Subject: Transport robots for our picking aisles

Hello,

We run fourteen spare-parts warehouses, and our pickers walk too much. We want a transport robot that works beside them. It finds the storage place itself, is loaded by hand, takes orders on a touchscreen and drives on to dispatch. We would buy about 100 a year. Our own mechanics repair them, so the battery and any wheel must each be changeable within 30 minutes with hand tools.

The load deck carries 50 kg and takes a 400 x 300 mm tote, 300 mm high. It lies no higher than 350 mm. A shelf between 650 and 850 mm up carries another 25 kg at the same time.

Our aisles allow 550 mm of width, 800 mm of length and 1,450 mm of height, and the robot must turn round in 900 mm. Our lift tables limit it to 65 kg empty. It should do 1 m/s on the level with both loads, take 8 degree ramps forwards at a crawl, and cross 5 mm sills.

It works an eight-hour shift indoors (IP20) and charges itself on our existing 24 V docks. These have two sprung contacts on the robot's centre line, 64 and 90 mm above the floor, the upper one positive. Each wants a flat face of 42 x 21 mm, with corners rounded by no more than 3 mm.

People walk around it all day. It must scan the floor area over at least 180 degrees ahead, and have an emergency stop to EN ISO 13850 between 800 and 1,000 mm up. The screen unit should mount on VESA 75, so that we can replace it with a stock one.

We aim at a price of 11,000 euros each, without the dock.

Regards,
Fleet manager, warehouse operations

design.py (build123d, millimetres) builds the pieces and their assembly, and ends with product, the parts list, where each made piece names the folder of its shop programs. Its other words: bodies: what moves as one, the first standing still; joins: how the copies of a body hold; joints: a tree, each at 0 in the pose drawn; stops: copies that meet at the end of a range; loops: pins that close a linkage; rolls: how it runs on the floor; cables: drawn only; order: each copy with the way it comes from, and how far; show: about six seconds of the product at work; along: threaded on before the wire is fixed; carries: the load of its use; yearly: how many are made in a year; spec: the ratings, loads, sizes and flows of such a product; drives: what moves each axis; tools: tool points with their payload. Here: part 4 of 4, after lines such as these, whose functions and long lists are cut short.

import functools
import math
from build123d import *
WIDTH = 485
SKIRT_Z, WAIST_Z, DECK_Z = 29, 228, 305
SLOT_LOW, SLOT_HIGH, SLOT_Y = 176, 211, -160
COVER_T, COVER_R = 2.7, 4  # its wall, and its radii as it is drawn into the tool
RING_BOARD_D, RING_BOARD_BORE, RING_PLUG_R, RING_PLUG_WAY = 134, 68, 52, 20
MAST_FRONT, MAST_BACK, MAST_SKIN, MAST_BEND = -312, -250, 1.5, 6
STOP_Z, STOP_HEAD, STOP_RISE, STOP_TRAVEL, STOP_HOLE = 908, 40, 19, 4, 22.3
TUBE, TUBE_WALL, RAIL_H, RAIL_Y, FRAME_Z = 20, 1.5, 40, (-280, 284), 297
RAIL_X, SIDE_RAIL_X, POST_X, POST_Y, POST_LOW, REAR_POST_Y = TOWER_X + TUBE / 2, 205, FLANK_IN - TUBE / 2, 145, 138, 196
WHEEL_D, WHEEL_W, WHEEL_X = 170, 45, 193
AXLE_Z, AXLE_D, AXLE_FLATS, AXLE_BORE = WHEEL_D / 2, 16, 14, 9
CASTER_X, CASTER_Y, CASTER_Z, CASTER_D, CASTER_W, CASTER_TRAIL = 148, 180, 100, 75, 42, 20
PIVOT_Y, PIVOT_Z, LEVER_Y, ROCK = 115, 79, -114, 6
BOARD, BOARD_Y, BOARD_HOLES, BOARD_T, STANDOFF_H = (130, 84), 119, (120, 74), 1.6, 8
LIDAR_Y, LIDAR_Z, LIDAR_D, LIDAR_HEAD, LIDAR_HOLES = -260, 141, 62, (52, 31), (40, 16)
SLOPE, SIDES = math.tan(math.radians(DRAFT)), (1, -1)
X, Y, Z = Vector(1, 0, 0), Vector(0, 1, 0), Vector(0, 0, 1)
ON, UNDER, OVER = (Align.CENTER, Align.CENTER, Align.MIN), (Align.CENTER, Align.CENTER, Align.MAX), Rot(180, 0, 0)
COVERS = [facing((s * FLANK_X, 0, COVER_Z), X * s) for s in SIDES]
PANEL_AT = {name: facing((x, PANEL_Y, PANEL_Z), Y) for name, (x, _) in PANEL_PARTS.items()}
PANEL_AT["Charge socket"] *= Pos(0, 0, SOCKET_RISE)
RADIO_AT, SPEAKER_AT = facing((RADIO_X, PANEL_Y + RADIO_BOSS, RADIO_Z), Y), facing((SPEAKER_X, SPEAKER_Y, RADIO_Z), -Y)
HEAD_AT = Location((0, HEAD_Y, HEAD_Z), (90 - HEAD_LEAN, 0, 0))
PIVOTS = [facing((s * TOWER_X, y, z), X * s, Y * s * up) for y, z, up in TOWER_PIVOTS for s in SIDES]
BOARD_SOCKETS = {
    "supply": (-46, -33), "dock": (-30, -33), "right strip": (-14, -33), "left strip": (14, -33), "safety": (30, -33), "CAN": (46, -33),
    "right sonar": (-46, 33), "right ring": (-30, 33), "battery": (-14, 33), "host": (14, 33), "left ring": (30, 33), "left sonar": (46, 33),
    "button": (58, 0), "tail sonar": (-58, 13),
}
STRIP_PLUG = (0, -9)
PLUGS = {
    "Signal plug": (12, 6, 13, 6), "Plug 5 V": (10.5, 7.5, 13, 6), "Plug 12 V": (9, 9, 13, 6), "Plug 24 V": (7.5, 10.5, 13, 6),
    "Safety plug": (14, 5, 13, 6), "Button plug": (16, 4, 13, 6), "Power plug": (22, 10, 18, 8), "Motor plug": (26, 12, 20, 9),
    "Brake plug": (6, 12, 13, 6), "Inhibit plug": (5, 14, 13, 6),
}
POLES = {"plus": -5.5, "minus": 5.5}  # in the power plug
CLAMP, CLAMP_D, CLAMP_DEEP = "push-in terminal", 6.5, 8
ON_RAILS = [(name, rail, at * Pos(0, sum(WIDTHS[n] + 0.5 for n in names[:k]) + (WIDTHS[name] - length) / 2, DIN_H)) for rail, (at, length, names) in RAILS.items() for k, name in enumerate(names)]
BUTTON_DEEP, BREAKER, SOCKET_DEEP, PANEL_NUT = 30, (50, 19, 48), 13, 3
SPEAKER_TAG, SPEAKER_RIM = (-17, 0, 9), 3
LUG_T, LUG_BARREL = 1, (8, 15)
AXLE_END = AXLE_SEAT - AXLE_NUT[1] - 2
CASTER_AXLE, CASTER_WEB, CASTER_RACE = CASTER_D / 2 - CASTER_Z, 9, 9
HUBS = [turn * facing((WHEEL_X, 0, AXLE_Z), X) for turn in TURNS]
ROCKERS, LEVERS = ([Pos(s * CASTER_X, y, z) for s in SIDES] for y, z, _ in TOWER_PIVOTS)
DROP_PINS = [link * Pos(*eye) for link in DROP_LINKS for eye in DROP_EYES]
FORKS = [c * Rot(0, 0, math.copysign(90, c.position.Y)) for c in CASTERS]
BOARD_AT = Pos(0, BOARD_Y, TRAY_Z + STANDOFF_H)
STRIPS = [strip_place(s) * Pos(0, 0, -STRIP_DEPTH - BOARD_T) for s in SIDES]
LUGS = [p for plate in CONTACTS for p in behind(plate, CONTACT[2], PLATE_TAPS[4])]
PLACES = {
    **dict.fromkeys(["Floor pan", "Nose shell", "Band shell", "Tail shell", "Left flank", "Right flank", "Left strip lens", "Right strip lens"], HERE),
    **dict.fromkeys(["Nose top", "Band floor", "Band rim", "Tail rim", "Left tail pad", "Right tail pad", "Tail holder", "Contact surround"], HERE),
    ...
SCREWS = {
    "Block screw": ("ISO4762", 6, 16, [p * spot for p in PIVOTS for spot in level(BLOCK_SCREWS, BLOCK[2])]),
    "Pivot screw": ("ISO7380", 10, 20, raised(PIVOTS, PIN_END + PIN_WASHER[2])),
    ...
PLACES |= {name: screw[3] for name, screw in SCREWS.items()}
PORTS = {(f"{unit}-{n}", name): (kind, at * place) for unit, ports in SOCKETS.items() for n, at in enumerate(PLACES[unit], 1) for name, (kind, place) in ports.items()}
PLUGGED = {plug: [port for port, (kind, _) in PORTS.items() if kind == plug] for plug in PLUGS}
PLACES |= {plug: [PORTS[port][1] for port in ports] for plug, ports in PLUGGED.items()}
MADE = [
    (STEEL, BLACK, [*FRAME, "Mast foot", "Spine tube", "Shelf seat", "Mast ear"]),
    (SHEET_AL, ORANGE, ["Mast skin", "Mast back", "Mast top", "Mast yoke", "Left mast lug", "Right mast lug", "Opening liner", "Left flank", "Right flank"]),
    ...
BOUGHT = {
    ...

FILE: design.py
    **dict.fromkeys(["Floor nut", "Stand nut", "Tray nut", "Flange nut", "Flank nut", "Arch nut"], {"bought": "CLINCH M4"}),
    **dict.fromkeys(["Lug insert", "Neck insert"], {"bought": "INSERT M4x8"}),
    "Bezel insert": {"bought": "INSERT M3x5"},
    **{name: {"bought": f"{standard} {'' if standard == 'TAPPING' else 'M'}{d}x{length}"} for name, (standard, d, length, _) in SCREWS.items()},
}


def named(piece, *numbers):
    return [f"{piece}-{n}" for n in numbers or range(1, len(PLACES[piece]) + 1)]


def place_of(copy):
    piece, n = copy.rsplit("-", 1)
    return PLACES[piece][int(n) - 1]


def side_of(piece, side):
    return [c for c in named(piece) if place_of(c).position.X * side > 0]


def shell_of(copy):
    spot = place_of(copy).position
    if abs(spot.X) > SIDE_RAIL_X:
        return "Left flank-1" if spot.X > 0 else "Right flank-1"
    return "Tail shell-1" if spot.Y > 0 else "Band shell-1" if spot.Z > SLOT_HIGH else "Nose shell-1"


def on_shell(piece, shell):
    return [c for c in named(piece) if shell_of(c) == f"{shell}-1"]


def nearest(copy, *pieces):
    return min((c for piece in pieces for c in named(piece)), key=lambda c: (place_of(c).position - place_of(copy).position).length)


def outward(place):
    return [round(v, 5) for v in Plane(place).z_dir]


def plugs_of(*units):
    return [f"{plug}-{n}" for plug, ports in PLUGGED.items() for n, (copy, _) in enumerate(ports, 1) if copy in units or copy.rsplit("-", 1)[0] in units]


def joined(kind, piece, to):
    """Each copy of a piece to the nearest copy of another."""
    return [[c, nearest(c, to), kind] for c in named(piece)]


def put(what, way=None, travel=30):
    """Steps for a piece's copies or a list of copies, along a way, or each along its own z."""
    names = what if isinstance(what, list) else [what] if what.startswith("@") else named(what)
    ways = {}
    for name in names:
        ways.setdefault(tuple(way if way is not None else outward(place_of(name))), []).append(name)
    return [{"put": same, "from": list(w), "travel": travel} for w, same in ways.items()]


def first(*names):
    return [{"put": list(names)}]


def group(name, *steps):
    return [{"group": name, "steps": [step for some in steps for step in some]}]


def in_turn(*steps):
    return [step for some in steps for step in some]


HUB_FIXED = ["Hub axle", "Hub stator", "Hub brake", "Hub encoder", "Hub inner race"]
HUB_TURNING = ["Hub shell", "Hub cover", "Hub magnets", "Hub brake disc", "Hub code ring", "Hub outer race", "Hub tyre"]
HANDS = {"left": 1, "right": -1}
RAIL_OF = {f"{name}-{[unit for unit, *_ in ON_RAILS[: k + 1]].count(name)}": f"{rail}-1" for k, (name, rail, _) in enumerate(ON_RAILS)}
BONDED = {
    "Nose shell-1": ["Nose top-1", *named("Skirt lug"), "Left cheek holder-1", "Right cheek holder-1", "Contact surround-1"],
    "Band shell-1": ["Band floor-1", "Band rim-1", "Left deck lug-1", "Right deck lug-1", "Left strip lens-1", "Right strip lens-1", "Camera window-1"],
    "Tail shell-1": ["Tail rim-1", "Left deck lug-2", "Right deck lug-2", "Left cheek holder-2", "Right cheek holder-2", "Tail holder-1", "Left tail pad-1", "Right tail pad-1"],
}


def of_side(side, *pieces):
    return [c for piece in pieces for c in side_of(piece, side)]


def run_of(piece, n, each):
    """The copies that belong to the nth pivot or caster."""
    return named(piece)[each * (n - 1) : each * n]


def caster(n):
    return in_turn(put(named("Caster seat", n), -Z), put(run_of("Seat screw", n, 4)),
                   put([*named("Caster plate", n), *named("Caster fork", n), *run_of("Caster wheel", n, 2)], -Z, 100), put(run_of("Caster screw", n, 4), travel=12))


def pivot(n):
    out = outward(PIVOTS[n - 1])
    return in_turn(
        group(f"pivot {n}", first(f"Pivot block-{n}"), put(named("Pivot pin", n), travel=40), put(run_of("Dowel", n, 2), -Vector(out))),
        put(f"@pivot {n}", out), put(run_of("Block screw", n, 4)),
    )


def drive_wheel(s):
    return in_turn(put(of_side(s, *HUB_FIXED, *HUB_TURNING), X * s, 60), put(side_of("Axle cap", s), -Z), put(side_of("Cap screw", s)), put(side_of("Axle nut", s)))


def running_gear(n, s):
    """Lever and rocker are built on the bench with their wheels, are joined by the drop link, and slide on their pins together."""
    in_rocker, in_lever = run_of("Shoulder screw", n, 2)
    return in_turn(
        pivot(n), pivot(n + 2),
        group(f"drop link {n}", first(f"Drop link-{n}"), put(run_of("Drop bush", n, 2))),
        group(f"lever {n}", first(f"Caster lever-{n}"), put(run_of("Pivot bush", n + 2, 2)), caster(2 * n)),
        group(f"rocker {n}", first(f"Rocker-{n}"), put(run_of("Pivot bush", n, 2)), drive_wheel(s), caster(2 * n - 1),
              put(f"@drop link {n}", -X * s, 15), put([in_rocker]), put(f"@lever {n}", -Y), put([in_lever])),
        put(f"@rocker {n}", X * s, 40), put(named("Pivot washer", n, n + 2)), put(named("Pivot screw", n, n + 2)),
    )


def wheel_arch(n, s):
    clips = [put(side_of(piece, s), travel=12) for piece in ("Arch nut", "Sonar clip", "Sonar clip washer", "Sonar clip screw")]
    return in_turn(group(f"arch {n}", first(f"Wheel arch-{n}"), *clips), put(f"@arch {n}", X * s, 145), put(side_of("Arch screw", s)))


def units_on(rail):
    return in_turn(*(put([c]) for c, on in RAIL_OF.items() if on == f"{rail}-1"))


def from_behind(names):
    return in_turn(*(put([c], Vector(outward(place_of(c))) * -1, 20) for c in names))


def shell_up(shell, way):
    """A formed shell, with what is bonded to it from inside."""
    return in_turn(first(f"{shell}-1"), *(put([c], way) for c in BONDED[f"{shell}-1"]), put(on_shell("Lug insert", shell), travel=12))

def sonars_in(shell):
    return in_turn(from_behind(on_shell("Sonar", shell)), put(on_shell("Sonar screw", shell), travel=12), put(plugs_of(*on_shell("Sonar", shell)), travel=10))


HEAD_OUT = Vector(outward(HEAD_AT))
ORDER = in_turn(
    first("Floor pan-1"), put("Strap nut"), put("Floor nut"),
    put("Tower", Z, 80), put("Tail tab", Z), put("Bulkhead", -Y), put("Front tray bar", Z, 140), put("Tower tie", Z, 140), put("Rail", Z, 40), put("Rear post", -Z), put("Rear tray bar", -Z),
    put(named("Stop arm", 2, 4), -Z), put(named("Stop arm", 1, 3)), put("Outrigger", Z), put("Post", -Z), put("Side rail", Z), put("Rear tie", Z), put("Mast seat", Z), put("Slot liner", -Y),
    put("Frame rivet nut", travel=12), put("Buffer", -Z),
    put("Motor clip"), put("Motor clip washer"), put("Motor clip screw"), put(named("Cable guard", 1, 2)),
    put("Inertial unit"), put("Inertial screw"), put(plugs_of("Inertial unit")),
    group("driver", first("Driver hatch-1"), put("Driver stud", -Z), put("Motor driver"), put("Driver nut")),
    put("@driver", -Z, 40), put("Floor screw"), put(plugs_of("Motor driver"), travel=12),
    put("Short DIN rail"), put("Rail screw"), units_on("Short DIN rail"), wheel_arch(1, 1), wheel_arch(2, -1),
    running_gear(1, 1), running_gear(2, -1),
    group("rear strap", first("Battery strap-1"), put("Battery pad", -Z)), group("front strap", first("Battery strap-2"), put("Battery shoe", -Z)),
    put("Battery box", Y, 340), put("@front strap", Z, 280), put(named("Strap screw", 3, 4), travel=120),
    *(put([f"Mount {part}-{n}" for part in ("stud", "rubber", "nut")], Z, 12) for n in range(1, 5)),
    group("tray", first("Tray-1"), put("Tray nut"), put("Standoff", -Z), put("DIN rail"), put("Computer"), put("Tray screw"), put("Controller board"), put("Board screw"),
          units_on("DIN rail")),
    [{"put": ["@tray"], "path": [[0, 0, 2], [0, 460, 0]]}], put("Mount washer", travel=12), put("Mount screw", travel=140), put(plugs_of("Computer"), travel=10),
    put("Loom clip", travel=10), put("Loom washer", travel=10), put("Loom screw", travel=12),
    put("Battery", Y, 300), put("@rear strap", Y, 80), put(named("Strap screw", 1, 2)), put(plugs_of("Battery"), travel=20),
    group("panel", first("Service panel-1"), put("Breaker", -Y), put("Breaker nut"), put("Key switch"), put("Key nut"), put("Key contacts", -Y), put(plugs_of("Key contacts")),
          put("Charge socket", -Y), put("Socket nut"), put("Speaker", Y), put("Radio"), put("Radio screw"), put(plugs_of("Radio"), travel=10)),
    put("@panel", Y, 70), put("Panel screw"),
    group("stand", first("Lidar stand-1"), put("Stand nut", travel=10), put(["Lidar body-1", "Lidar head-1"], Z), put("Lidar screw", travel=12), put(plugs_of("Lidar body"), travel=10),
          put("Charging insulator"), put("Insulator screw"), put("Charging plate"), put("Plate screw"), put("Ring terminal"), put("Contact screw")),
    put("@stand", -Y, 80), put("Stand screw"),
    group("camera", first("Camera bracket-1"), put("Camera"), put("Camera screw"), put(plugs_of("Camera"))),
    put("@camera", -Y, 80), put("Camera bracket screw"),
    group("nose", shell_up("Nose shell", Y), sonars_in("Nose shell")),
    put("@nose", -Y, 200), put("Skirt screw"),
    group("spine", first("Mast foot-1"), put("Spine tube"), put("Shelf seat", Y), put("Mast ear", Z), put("Spine rivet nut"), put(named("Cable guard", 3, 4))),
    put("@spine", Z), put("Foot bolt"),
    group("band", shell_up("Band shell", Y), from_behind(named("Strip board")), put("Strip screw", travel=12)),
    put("@band", -Y, 200),
    group("tail", shell_up("Tail shell", -Y), sonars_in("Tail shell")),
    put("@tail", Y, 140), put("Tail screw"),
    group("left flank", first("Left flank-1"), put(side_of("Flank nut", 1)), from_behind(side_of("Sonar holder", 1)), sonars_in("Left flank"),
          *(put([*named("Side button", n), *named("Button cap", n)], X, 40) for n in (1, 2)), put("Button nut", travel=40), put(plugs_of("Side button"), travel=10)),
    group("right flank", first("Right flank-1"), put(side_of("Flank nut", -1)), from_behind(side_of("Sonar holder", -1)), sonars_in("Right flank")),
    put("@left flank", X, 60), put("@right flank", -X, 60), put("Flank screw"),
    put("Side cover"), put("Ring board"), put("Cover screw"),
    *(group(f"disc {n}", first(f"Side disc-{n}"), put(named("Light ring", n))) + put(f"@disc {n}", X * s) for n, s in enumerate(SIDES, 1)),
    group("neck", first("Neck-1"), put("Neck insert")),
    group("yoke", first("Mast yoke-1"), put("Yoke nut", travel=10)),
    *(group(f"{hand} lug", first(f"{hand.title()} mast lug-1"), put(side_of("Mast lug nut", s), travel=10)) for hand, s in HANDS.items()),
    group("mast", first("Mast skin-1"), put("Flange nut", travel=10), put("@yoke", -Z, 440), put("@left lug", -Z, 40), put("@right lug", -Z, 40),
          put(["Opening liner-1"], Y, 70), put(["Opening liner-2"], Y, 70), put("Mast top", Z), put("Grommet"),
          put("@neck", Z), put("Neck screw", travel=12),
          put("Stop disc", -Y), put(["Stop body-1", "Stop head-1"], -Y), put("Stop nut", travel=70), put("Stop contacts", Y, 60), put(plugs_of("Stop contacts"), travel=10)),
    # The mast's leads are dropped down the spine while its back is open, and plug into the tray's front end
    put("@mast", -Y, 80), put("Mast lug screw"), put("Yoke screw"), put(plugs_of("Mast sockets"), travel=12), put("Mast back", Y), put("Spine screw"), put("Back screw"),
    put("Head back"), put("VESA screw"),
    group("screen", first("Screen bezel-1"), put("Bezel insert"), put("Screen gasket", -HEAD_OUT), put("Display", -HEAD_OUT), put(plugs_of("Display"))),
    put("@screen", HEAD_OUT), put("Bezel screw", travel=12),
    group("deck", first("Deck plate-1"), put("Deck stop nut", travel=10)),
    put("@deck", Z, 20), put("Deck screw"), put("Deck mat", Z, 20), put("Deck stop", Z), put("Deck stop screw"),
    group("bracket", first("Bracket top-1"), put("Bracket root", -Z), put("Bracket rib", -Z)),
    put("@bracket", Y), put("Root bolt"),
    group("shelf", first("Shelf pan-1"), put("Shelf rib", -Z), put("Shelf floor", -Z)),
    put("@shelf", Z), put("Shelf screw"),
)

JOINS = [
    # MIG fillet welds; the skin and the shelf are TIG welded and dressed
    *joined("weld", "Tower", "Floor pan"), *joined("weld", "Tail tab", "Floor pan"), *joined("weld", "Tower", "Bulkhead"), *joined("weld", "Tower", "Tower tie"),
    *[[arm, on, "weld"] for arm, on in zip(named("Stop arm"), ["Tower-1", "Rear post-1", "Tower-2", "Rear post-2"])],
    *[[a, b, "weld"] for s in SIDES for a in side_of("Rail", s) for b in [*of_side(s, "Tower", "Rear post", "Outrigger"), "Rear tie-1", "Mast seat-1"]],
    *[[a, b, "weld"] for a, b in zip(named("Outrigger"), named("Post"))], *joined("weld", "Outrigger", "Side rail"),
    *[[c, "Slot liner-1", "weld"] for c in named("Post") if place_of(c).position.Y < 0],
    *joined("weld", "Tower", "Front tray bar"), *joined("weld", "Bulkhead", "Front tray bar"), *joined("weld", "Rear post", "Rear tray bar"),
    *joined("weld", "Spine tube", "Mast foot"), *joined("weld", "Spine tube", "Shelf seat"), *joined("weld", "Mast ear", "Spine tube"), *joined("weld", "Mast ear", "Mast foot"),
    *[j for piece in ("Opening liner", "Mast top", "Mast yoke", "Left mast lug", "Right mast lug") for j in joined("weld", piece, "Mast skin")],
    *joined("weld", "Bracket rib", "Bracket top"), *joined("weld", "Bracket rib", "Bracket root"), *joined("weld", "Bracket root", "Bracket top"),
    *joined("weld", "Shelf rib", "Shelf pan"), *joined("weld", "Shelf floor", "Shelf pan"),
    # Self-clinching nuts, studs and standoffs, and rivet nuts
    *[j for nut in ("Strap nut", "Floor nut") for j in joined("press", nut, "Floor pan")],
    *joined("press", "Tray nut", "Tray"), *joined("press", "Standoff", "Tray"), *joined("press", "Stand nut", "Lidar stand"),
    *joined("press", "Deck stop nut", "Deck plate"),
    *joined("press", "Driver stud", "Driver hatch"), *joined("press", "Flange nut", "Mast skin"), *joined("press", "Yoke nut", "Mast yoke"),
    *[[nut, f"{hand.title()} mast lug-1", "press"] for nut, hand in zip(named("Mast lug nut"), HANDS)],
    *[[nut, f"Wheel arch-{n}", "press"] for n in (1, 2) for nut in run_of("Arch nut", n, 2)],
    *[[c, nearest(c, "Side rail", "Rear tie") if place_of(c).position.Z > FRAME_Z - TUBE else nearest(c, "Post"), "crimp"] for c in named("Frame rivet nut")],
    *joined("crimp", "Spine rivet nut", "Spine tube"),
    *[[c, shell_of(c), "press"] for c in named("Flank nut")],
    # The knurled brass inserts are melted in, not pressed cold
    *[[c, lug, "press"] for c, lug in zip(named("Lug insert"), [*named("Skirt lug"), "Right deck lug-2", "Left deck lug-1", "Left deck lug-2", "Right deck lug-1"])],
    *joined("press", "Neck insert", "Neck"), *joined("press", "Bezel insert", "Screen bezel"),
    *joined("press", "Dowel", "Pivot block"), *joined("press", "Pivot pin", "Pivot block"),
    *[[c, nearest(c, "Rocker", "Caster lever"), "press"] for c in named("Pivot bush")], *joined("press", "Drop bush", "Drop link"),
    *[[c, arm, "glue"] for c, arm in zip(named("Buffer"), named("Stop arm"))],
    *[[c, rail, "snap"] for c, rail in RAIL_OF.items()], ["Grommet-1", "Mast top-1", "snap"],
    # Each plug is held by its latch, not by friction
    *[[f"{plug}-{n}", copy, "press"] for plug, ports in PLUGGED.items() for n, (copy, _) in enumerate(ports, 1)],
    *joined("snap", "Side disc", "Side cover"), *joined("glue", "Light ring", "Side disc"), *[[c, shell_of(c), "glue"] for c in named("Sonar holder")],
    *[[c, "Mast seat-1", "glue"] for c in named("Cable guard", 1, 2)], *[[c, nearest(c, "Spine tube"), "glue"] for c in named("Cable guard", 3, 4)],
    *[[c, shell, "glue"] for shell, parts in BONDED.items() for c in parts],  # methacrylate adhesive
    ["Speaker-1", "Service panel-1", "glue"], ["Deck mat-1", "Deck plate-1", "glue"], ["Screen gasket-1", "Screen bezel-1", "glue"],
    ["Battery pad-1", "Battery strap-1", "glue"], ["Battery shoe-1", "Battery strap-2", "glue"],
]

BODIES = {"chassis": ["Floor pan-1"], "lidar head": ["Lidar head-1"], "stop head": ["Stop head-1"]}
JOINTS, LOOPS, STOPS, WHEELS = [], [], [], []
for n, (hand, s) in enumerate(HANDS.items(), 1):
    rocker, lever, drop, wheel = (f"{hand} {part}" for part in ("rocker", "lever", "drop link", "wheel"))
    (in_rocker, in_lever), pins = run_of("Shoulder screw", n, 2), [list(pin.position) for pin in DROP_PINS[2 * n - 2 : 2 * n]]
    BODIES[rocker] = [*of_side(s, "Rocker", "Axle cap", "Cap screw", "Axle nut", *HUB_FIXED), *run_of("Pivot bush", n, 2), in_rocker]
    BODIES[lever] = [f"Caster lever-{n}", *run_of("Pivot bush", n + 2, 2), in_lever]
    BODIES[drop] = of_side(s, "Drop link", "Drop bush")
    BODIES[wheel] = of_side(s, *HUB_TURNING)
    JOINTS += [
        {"name": f"{hand} suspension", "type": "hinge", "on": "chassis", "moves": rocker, "at": list(ROCKERS[n - 1].position),
         "axis": [1, 0, 0], "range": [-ROCK, ROCK], "holds_by": "load"},
        {"name": lever, "type": "hinge", "on": "chassis", "moves": lever, "at": list(LEVERS[n - 1].position), "axis": [1, 0, 0]},
        {"name": drop, "type": "hinge", "on": rocker, "moves": drop, "at": pins[0], "axis": [1, 0, 0]},
        {"name": wheel, "type": "hinge", "on": rocker, "moves": wheel, "at": [s * WHEEL_X, 0, AXLE_Z], "axis": [1, 0, 0]},
    ]
    LOOPS += [{"between": [drop, lever], "at": pins[1], "axis": [1, 0, 0]}]
    STOPS += [{"joint": f"{hand} suspension", "at": at, "between": [f"Rocker-{n}", buffer]} for at, buffer in zip((-ROCK, ROCK), run_of("Buffer", n, 2))]
    WHEELS += [[wheel, side_of("Hub tyre", s)[0]]]
for n, (fork, link) in enumerate(zip(FORKS, ["left rocker", "left lever", "right rocker", "right lever"]), 1):
    BODIES[link] += [*named("Caster seat", n), *named("Caster plate", n), *run_of("Seat screw", n, 4), *run_of("Caster screw", n, 4)]
    BODIES |= {f"caster {n} fork": named("Caster fork", n), f"caster {n} wheels": run_of("Caster wheel", n, 2)}
    JOINTS += [
        {"name": f"caster {n} swivel", "type": "hinge", "on": link, "moves": f"caster {n} fork", "at": list(fork.position), "axis": [0, 0, 1]},
        {"name": f"caster {n} wheels", "type": "hinge", "on": f"caster {n} fork", "moves": f"caster {n} wheels",
         "at": list((fork * Pos(CASTER_TRAIL, 0, CASTER_AXLE)).position), "axis": [1, 0, 0]},
    ]
    WHEELS += [[f"caster {n} wheels", f"Caster wheel-{2 * n}"]]
JOINTS += [
    {"name": "lidar", "type": "hinge", "on": "chassis", "moves": "lidar head", "at": [0, LIDAR_Y, SLOT_LOW], "axis": [0, 0, 1]},
    {"name": "stop", "type": "slide", "on": "chassis", "moves": "stop head", "at": [0, MAST_FRONT, STOP_Z],
     "axis": [0, 1, 0], "range": [0, STOP_TRAVEL], "holds_by": ["Stop head-1", "Stop body-1"]},
]

# Supply rails
#   24 V pack, 30 Ah, 40 A: battery -> main switch in the tail -> fuse block -> contactor -> motor driver, 6 mm2; all returns meet at the negative block
#   24 V control, 8 A: fuse block -> both converters, controller board (2 A), safety relay with contactor and brakes (3 A), the driver's logic (3 A), two cores each
#   29 V charge, 10 A: upper plate or the tail's socket -> charge diode with its 15 A fuse -> the main switch's battery side, 6 mm2; lower plate -> negative block.
#     Switched off, the robot charges and all its loads are dead. The diodes need no supply, so a flat pack charges and wakes, and plates and socket are dead;
#     the board reads the plates' voltage, which shows the dock or a failed diode
#   12 V, 5 A: converter -> computer, display.  5 V, 3 A: converter -> lidar, radio.  5 V, 2 A: controller board -> sonars, light boards
# Each hub motor, with its brake, Hall sensors and encoder: one hybrid lead (3 x 2.5 mm2 and 12 x 0.14) to a channel of the driver
# Stop circuit, two channels: stop button (2 NC) -> key switch (2 NC) -> safety relay, with its reset button. An instant contact calls the driver's quick stop;
#   1 s later one delayed contact drops a safe torque off channel and the contactor, the other the second channel and the brakes' supply, so the springs close them.
#   The contactor's mirror contact lies in the reset loop, so a welded one bars the reset.
#   100 ohm across the contactor keep the driver's capacitors charged, and pass 0.3 A at most
# Brake release: logic supply -> key switch (1 NO) -> the stop button's third NC -> the driver's release input, which feeds both brake coils. With the key turned
#   the relay is out and can't be reset, and the robot can be pushed; the stop button closes the brakes then too.
#   The robot parks at a tenth of its charge, which is kept for this; a charger in the tail's socket feeds it too
# The charger's plug, live or dead, ties the socket's third pin to minus -> the driver's inhibit input: no torque and closed brakes until it is out
# The driver speeds up at 0.5 m/s2 and slows at 1.5 at most, or at 0.4 on ramps. Three sonars watch the way back, which like ramps is taken at 0.3 m/s at most
# Power button -> controller board -> the pack's wake input; held down, it shuts the computer down and sends the pack to sleep
# Controller board: driver by CAN, sonars and battery by RS485, power button, safety relay's state, the plates' voltage, lights
# Computer: controller board, lidar, camera, inertial unit, display, radio, speaker
ENDS = {port: place * Pos(0, 0, -CLAMP_DEEP if kind == CLAMP else PLUGS[kind][2] - PLUGS[kind][3]) for port, (kind, place) in PORTS.items()}
ENDS |= {("Controller board-1", name): BOARD_AT * Pos(*spot, BOARD_T) for name, spot in BOARD_SOCKETS.items()}
ENDS |= {(copy, pole): ENDS[copy, "power"] * Pos(x, 0) for copy in ("Battery-1", "Motor driver-1") for pole, x in POLES.items()}
ENDS |= {("Charge socket-1", name): PANEL_AT["Charge socket"] * Pos(0, y, -SOCKET_DEEP) * OVER for name, y in (("cups", 4), ("inhibit", -4))}
ENDS["Speaker-1", "tags"] = SPEAKER_AT * Pos(*SPEAKER_TAG)
for n in (1, 2):
    ENDS[f"Strip board-{n}", "lead"] = STRIPS[n - 1] * Pos(*STRIP_PLUG) * OVER
    ENDS[f"Ring board-{n}", "lead"] = COVERS[n - 1] * Pos(0, RING_PLUG_R, COVER_T) * OVER
    ENDS[f"Ring terminal-{n}", "barrel"] = LUGS[n - 1] * Pos(LUG_BARREL[0], 0, LUG_BARREL[1] - 8)
    ENDS[f"Hub axle-{n}", "lead"] = HUBS[n - 1] * Pos(0, 0, AXLE_END) * OVER
BEND = 3.3  # radius, in diameters
RED, DARK, CORD, DATA, YELLOW = "red plastic", "black rubber", "grey plastic", "blue plastic", "yellow plastic"


def lead(d, finish, start, end, route, body="chassis"):
    """A cable between two terminals, with round bends. Each word of the route is a straight run: "z250" up to that height, a bare "x" to the far terminal's x."""
    here, goal = (dict(zip("xyz", ENDS[terminal].position)) for terminal in (start, end))
    points = [ENDS[start].position]
    for run in route.split():
        here |= {word[0]: float(word[1:] or goal[word[0]]) for word in run.split(",")}
        points.append(Vector(*here.values()))
    points.append(ENDS[end].position)
    ways = [(b - a).normalized() for a, b in zip(points, points[1:])]
    through = [(points[0], ways[0])]
    for corner, a, b in zip(points[1:], ways, ways[1:]):
        reach = BEND * d * math.tan(math.radians(a.get_angle(b)) / 2)
        through += [(corner - a * reach, a), (corner + b * reach, b)]
    through += [(points[-1], ways[-1])]
    through = [("chassis" if k else body, p, w) for k, (p, w) in enumerate(through)]
    if body != "chassis":  # it hangs free from the axle round its first bend to its clip, as slack for the suspension
        del through[1:3]
    through = [p for p, q in zip(through, through[1:]) if (q[1] - p[1]).length > 1 or p is through[0]] + through[-1:]
    rounded = lambda v: [round(c, 3) for c in v]
    return {"d": d, "finish": finish, "through": [[on, rounded(p), rounded(w)] for on, p, w in through]}


# The leads lie packed side by side in their clips. Between clip and plug each of the driver's has a loop, so that the hatch comes down 80 mm to be unplugged.
CABLES = [
    lead(8, DARK, ("Hub axle-1", "lead"), ("Motor driver-1", "left"), "x75.8 y-56 y z140 x", body="left rocker"),
    lead(8, DARK, ("Hub axle-2", "lead"), ("Motor driver-1", "right"), "x-75.8 y-56 y z140 x", body="right rocker"),
    lead(4.5, RED, ("Battery-1", "plus"), ("Breaker-1", "battery"), "y280 x-96 z228 y224 x z"),
    lead(4.5, DARK, ("Battery-1", "minus"), ("Negative block-1", "battery"), "y280 z168 y220 x-108 z232 x-77 z264.2 y x"),
    lead(4.5, RED, ("Breaker-1", "load"), ("Fuse block-1", "plus"), "y164 z228 y132 z269.7 x-73.3 y x"),
    lead(4.5, RED, ("Fuse block-1", "drives"), ("Contactor-1", "in"), "z248 y16 x152 z y"),
    lead(4.5, RED, ("Contactor-1", "out"), ("Motor driver-1", "plus"), "x152 y-128 x84 z164 y-160 x41.7 y-123.6 z96 y z136 x72 z96 x"),
    lead(4.5, DARK, ("Negative block-1", "driver"), ("Motor driver-1", "minus"), "z248 x-68 y-124.4 x-100 z172 x-41.3 z96 y-232 z136 x z92 y"),
    lead(3.5, DARK, ("Negative block-1", "fuses"), ("Fuse block-1", "minus"), "z245 x,y"),
    lead(2.5, RED, ("Contactor-1", "bridge in"), ("Precharge resistor-1", "in"), "x146 y,z"),
    lead(2.5, RED, ("Precharge resistor-1", "out"), ("Contactor-1", "bridge out"), "x146 y,z"),
    lead(3.5, RED, ("Ring terminal-1", "barrel"), ("Charge diode-1", "plate"), "y-192 x-84 z164 y-148 z256 x y"),
    lead(3.5, DARK, ("Ring terminal-2", "barrel"), ("Negative block-1", "plate"), "y-224 x72 y-140 z172 x96 z248 x64 y x"),
    lead(5, CORD, ("Charge socket-1", "cups"), ("Charge diode-1", "socket"), "y148 x8 z228 x70.9 z268 y x24 y-144 x-72 y x"),
    lead(4.5, RED, ("Charge diode-1", "out"), ("Breaker-1", "battery twin"), "z266.3 y-60 x-70.1 y120 x-24 z228 y156 z x"),
    lead(3, YELLOW, ("Charge socket-1", "inhibit"), ("Motor driver-1", "inhibit"), "y116 z236 x76.1 z262.2 y-56 z240 x56 y-144 x84 z172 x-0.8 y-120.8 z92 y-204 z136 y z96 x"),
    lead(3.5, DARK, ("Charge diode-1", "minus"), ("Negative block-1", "diode"), "z257 x,y"),
    lead(3, CORD, ("Charge diode-1", "sense"), ("Controller board-1", "dock"), "z256 y x"),
    lead(3.5, CORD, ("Fuse block-1", "12 V"), ("Converter 12 V-1", "in"), "z244 x-64 y x"),
    lead(3.5, CORD, ("Fuse block-1", "5 V"), ("Converter 5 V-1", "in"), "z256 y"),
    lead(3, CORD, ("Fuse block-1", "safety"), ("Safety relay-1", "supply"), "z y-36 x64 y8 x"),
    lead(3.5, CORD, ("Fuse block-1", "board"), ("Controller board-1", "supply"), "z248 x-72 y x"),
    lead(3.5, CORD, ("Fuse block-1", "logic"), ("Motor driver-1", "logic"), "z248 x68 y-136 x92 z160 y-164 x28 y-123 x2.2 z96 y x28 z136 x"),
    lead(4, YELLOW, ("Stop contacts-1", "lead"), ("Mast sockets-1", "mast stop"), "z850 x45,y-271.5,z780 z262 x y-196 z292 y"),
    lead(4, YELLOW, ("Mast sockets-1", "stop"), ("Key contacts-1", "stop in"), "z268.5 x76.9 y160 z240 x z"),
    lead(4, YELLOW, ("Key contacts-1", "stop out"), ("Safety relay-1", "stop"), "y204 x72.6 z220 y140 z262.2 y72 z212 x z"),
    lead(3, YELLOW, ("Side button-2", "lead"), ("Safety relay-1", "reset"), "x176 z260 y152 z x"),
    lead(3, YELLOW, ("Safety relay-1", "coil"), ("Contactor-1", "coil"), "y4 x128 z x148 y"),
    lead(3, YELLOW, ("Safety relay-1", "mirror"), ("Contactor-1", "mirror"), "y-128 z y"),
    lead(4, YELLOW, ("Safety relay-1", "STO"), ("Motor driver-1", "STO"), "y-136 x100 z168 y-164 x-1.4 y-124.6 z96 x-28 y z136 x"),
    lead(3, YELLOW, ("Safety relay-1", "brakes"), ("Motor driver-1", "brakes"), "y-144 x88 z168 x60 y-121.1 x38.7 z96 x60 y z136 x"),
    lead(3, YELLOW, ("Safety relay-1", "status"), ("Controller board-1", "safety"), "y36 x y"),
    lead(3, YELLOW, ("Key contacts-1", "release"), ("Motor driver-1", "release"), "y176 z240 x74 z270.5 y-56 z292 y-148 z240 x96 z176 x37.9 y-124.4 z96 x8 y-160 z136 x z88 y"),
    lead(3.5, CORD, ("Display-1", "supply"), ("Mast sockets-1", "mast supply"), "x-3,y-280,z1169.8 z1060 x-45,y-277.5,z980 z260 x y-200 z284 y"),
    lead(4.5, DATA, ("Display-1", "data"), ("Mast sockets-1", "mast data"), "x3,y-280,z1169.8 z1060 x-45,y-265.5,z980 z260 y-200 z292 x y"),
    lead(3.5, CORD, ("Converter 12 V-1", "screen"), ("Mast sockets-1", "supply"), "z256 x-64 y x"),
    lead(4.5, DATA, ("Mast sockets-1", "data"), ("Computer-1", "screen"), "z262.4 y-164 x-36 y-84 x-72.7 y120 z x-116 y"),
    lead(3, CORD, ("Converter 12 V-1", "computer"), ("Computer-1", "supply"), "z244 y x84 z"),
    lead(3.5, DATA, ("Controller board-1", "host"), ("Computer-1", "board"), "z x80 y"),
    lead(3.5, DATA, ("Camera-1", "data"), ("Computer-1", "camera"), "x77.9 z232 y-60 z264.9 y144 z236 y z"),
    lead(3, DATA, ("Inertial unit-1", "data"), ("Computer-1", "inertial"), "z244 x48 y-56 z264.2 x69.7 y140 x-76 z232 y z"),
    lead(3, CORD, ("Converter 5 V-1", "lidar"), ("Lidar body-1", "supply"), "z240 y-44 x-52 y-136 x-84 z x"),
    lead(3.5, DATA, ("Lidar body-1", "data"), ("Computer-1", "lidar"), "y-144 x-104 z244 x-77.3 z268.4 y136 x-52 z x-77.3 y"),
    lead(3, CORD, ("Converter 5 V-1", "radio"), ("Radio-1", "supply"), "z244 x112 y280 z y"),
    lead(3.5, DATA, ("Radio-1", "data"), ("Computer-1", "radio"), "x93 z236 y z"),
    lead(3, CORD, ("Speaker-1", "tags"), ("Computer-1", "speaker"), "y z232 x-92 z"),
    lead(3, CORD, ("Side button-1", "lead"), ("Controller board-1", "button"), "x120 y z216 x"),
    lead(3.5, DATA, ("Controller board-1", "CAN"), ("Motor driver-1", "CAN"), "z212 x72.6 y-16 z262.2 y-121.7 z204 x96 z172 x-38.3 z96 x-64 y z136 x"),
    lead(3, DATA, ("Controller board-1", "battery"), ("Battery-1", "data"), "z216 x84 y176 z y272 x"),
    lead(3, DATA, ("Controller board-1", "left sonar"), ("Sonar-5", "b"), "z204 x184 y z"),
    lead(3, DATA, ("Sonar-5", "a"), ("Sonar-3", "a"), "x190 z192.7 y-144 z168 y z"),
    lead(3, DATA, ("Sonar-3", "b"), ("Sonar-1", "a"), "x190 y-232 x129 y-252.8"),
    lead(3, DATA, ("Controller board-1", "right sonar"), ("Sonar-6", "a"), "z204 x-184 y z"),
    lead(3, DATA, ("Sonar-6", "b"), ("Sonar-4", "b"), "x-190 z192.7 y-144 z168 y z"),
    lead(3, DATA, ("Sonar-4", "a"), ("Sonar-2", "b"), "x-190 y-232 x-129 y-252.8"),
    lead(3, DATA, ("Controller board-1", "tail sonar"), ("Sonar-9", "a"), "z216 x-78 y176 x-129 y232 z y252.8"),
    lead(3, DATA, ("Sonar-9", "b"), ("Sonar-8", "a"), "x-109.8,y263.6 y249 x-76 y270 x"),
    lead(3, DATA, ("Sonar-8", "b"), ("Sonar-7", "a"), "y270 x76 y249 x109.8 y263.6"),
    lead(3, CORD, ("Controller board-1", "left strip"), ("Strip board-1", "lead"), "z224 y60 x48 y-240 x148.8 z y-254.5"),
    lead(3, CORD, ("Controller board-1", "right strip"), ("Strip board-2", "lead"), "z224 y60 x-48 y-240 x-148.8 z y-254.5"),
    lead(3, CORD, ("Controller board-1", "left ring"), ("Ring board-1", "lead"), "z208 y100 x220 z y"),
    lead(3, CORD, ("Controller board-1", "right ring"), ("Ring board-2", "lead"), "z x-60 y"),
]

product = {
    "name": "Picking robot",
    "yearly": 100,
    "pieces": {
        **{name: {"folder": name.lower().replace(" ", "_"), "material": material, "finish": finish} for material, finish, names in MADE for name in names},
        **BOUGHT,
    },
    "bodies": BODIES,
    "joins": JOINS,
    "joints": JOINTS,
    "loops": LOOPS,
    "stops": STOPS,
    "drives": [
        *[{"joint": f"{hand} wheel", "by": of_side(s, "Hub stator", "Hub magnets"), "rated": 11, "peak": 22, "speed": 810, "brake": True} for hand, s in HANDS.items()],  # 1.2 m/s
        {"joint": "lidar", "by": ["Lidar body-1", "Lidar head-1"], "rated": 0.005, "peak": 0.015, "speed": 3600},
    ],
    "tools": [{"on": "Deck mat-1", "at": [0, 25, DECK_Z], "payload_kg": 50}],
    "rolls": {"along": [0, -1, 0], "wheels": WHEELS},
    "cables": CABLES,
    "order": ORDER,
    "show": [
        {"move": {"caster 2 swivel": 180, "caster 4 swivel": 180, "lidar": 360}, "seconds": 0.8},
        {"move": {"roll": 700, "lidar": 1440}, "seconds": 2},
        {"light": True, "seconds": 0.6},
        {"move": {"caster 1 swivel": 180, "caster 2 swivel": 0, "caster 3 swivel": 180, "caster 4 swivel": 0, "lidar": 1800}, "seconds": 0.6},
        {"move": {"roll": 100, "lidar": 2880}, "seconds": 2},
        {"move": {"stop": STOP_TRAVEL}, "seconds": 0.3},
    ],
    "carries": [{"on": ["Deck mat-1"], "newtons": 490}, {"on": ["Shelf pan-1"], "newtons": 245}],
    "spec": {
        "size": [WIDTH, 705, 1283],
        "grams": 50000,
        "volts": 24,
        "ip": 20,
        "run_hours": 8,
        "mates": [["Head back-1", "VESA 75"]],
    },
}
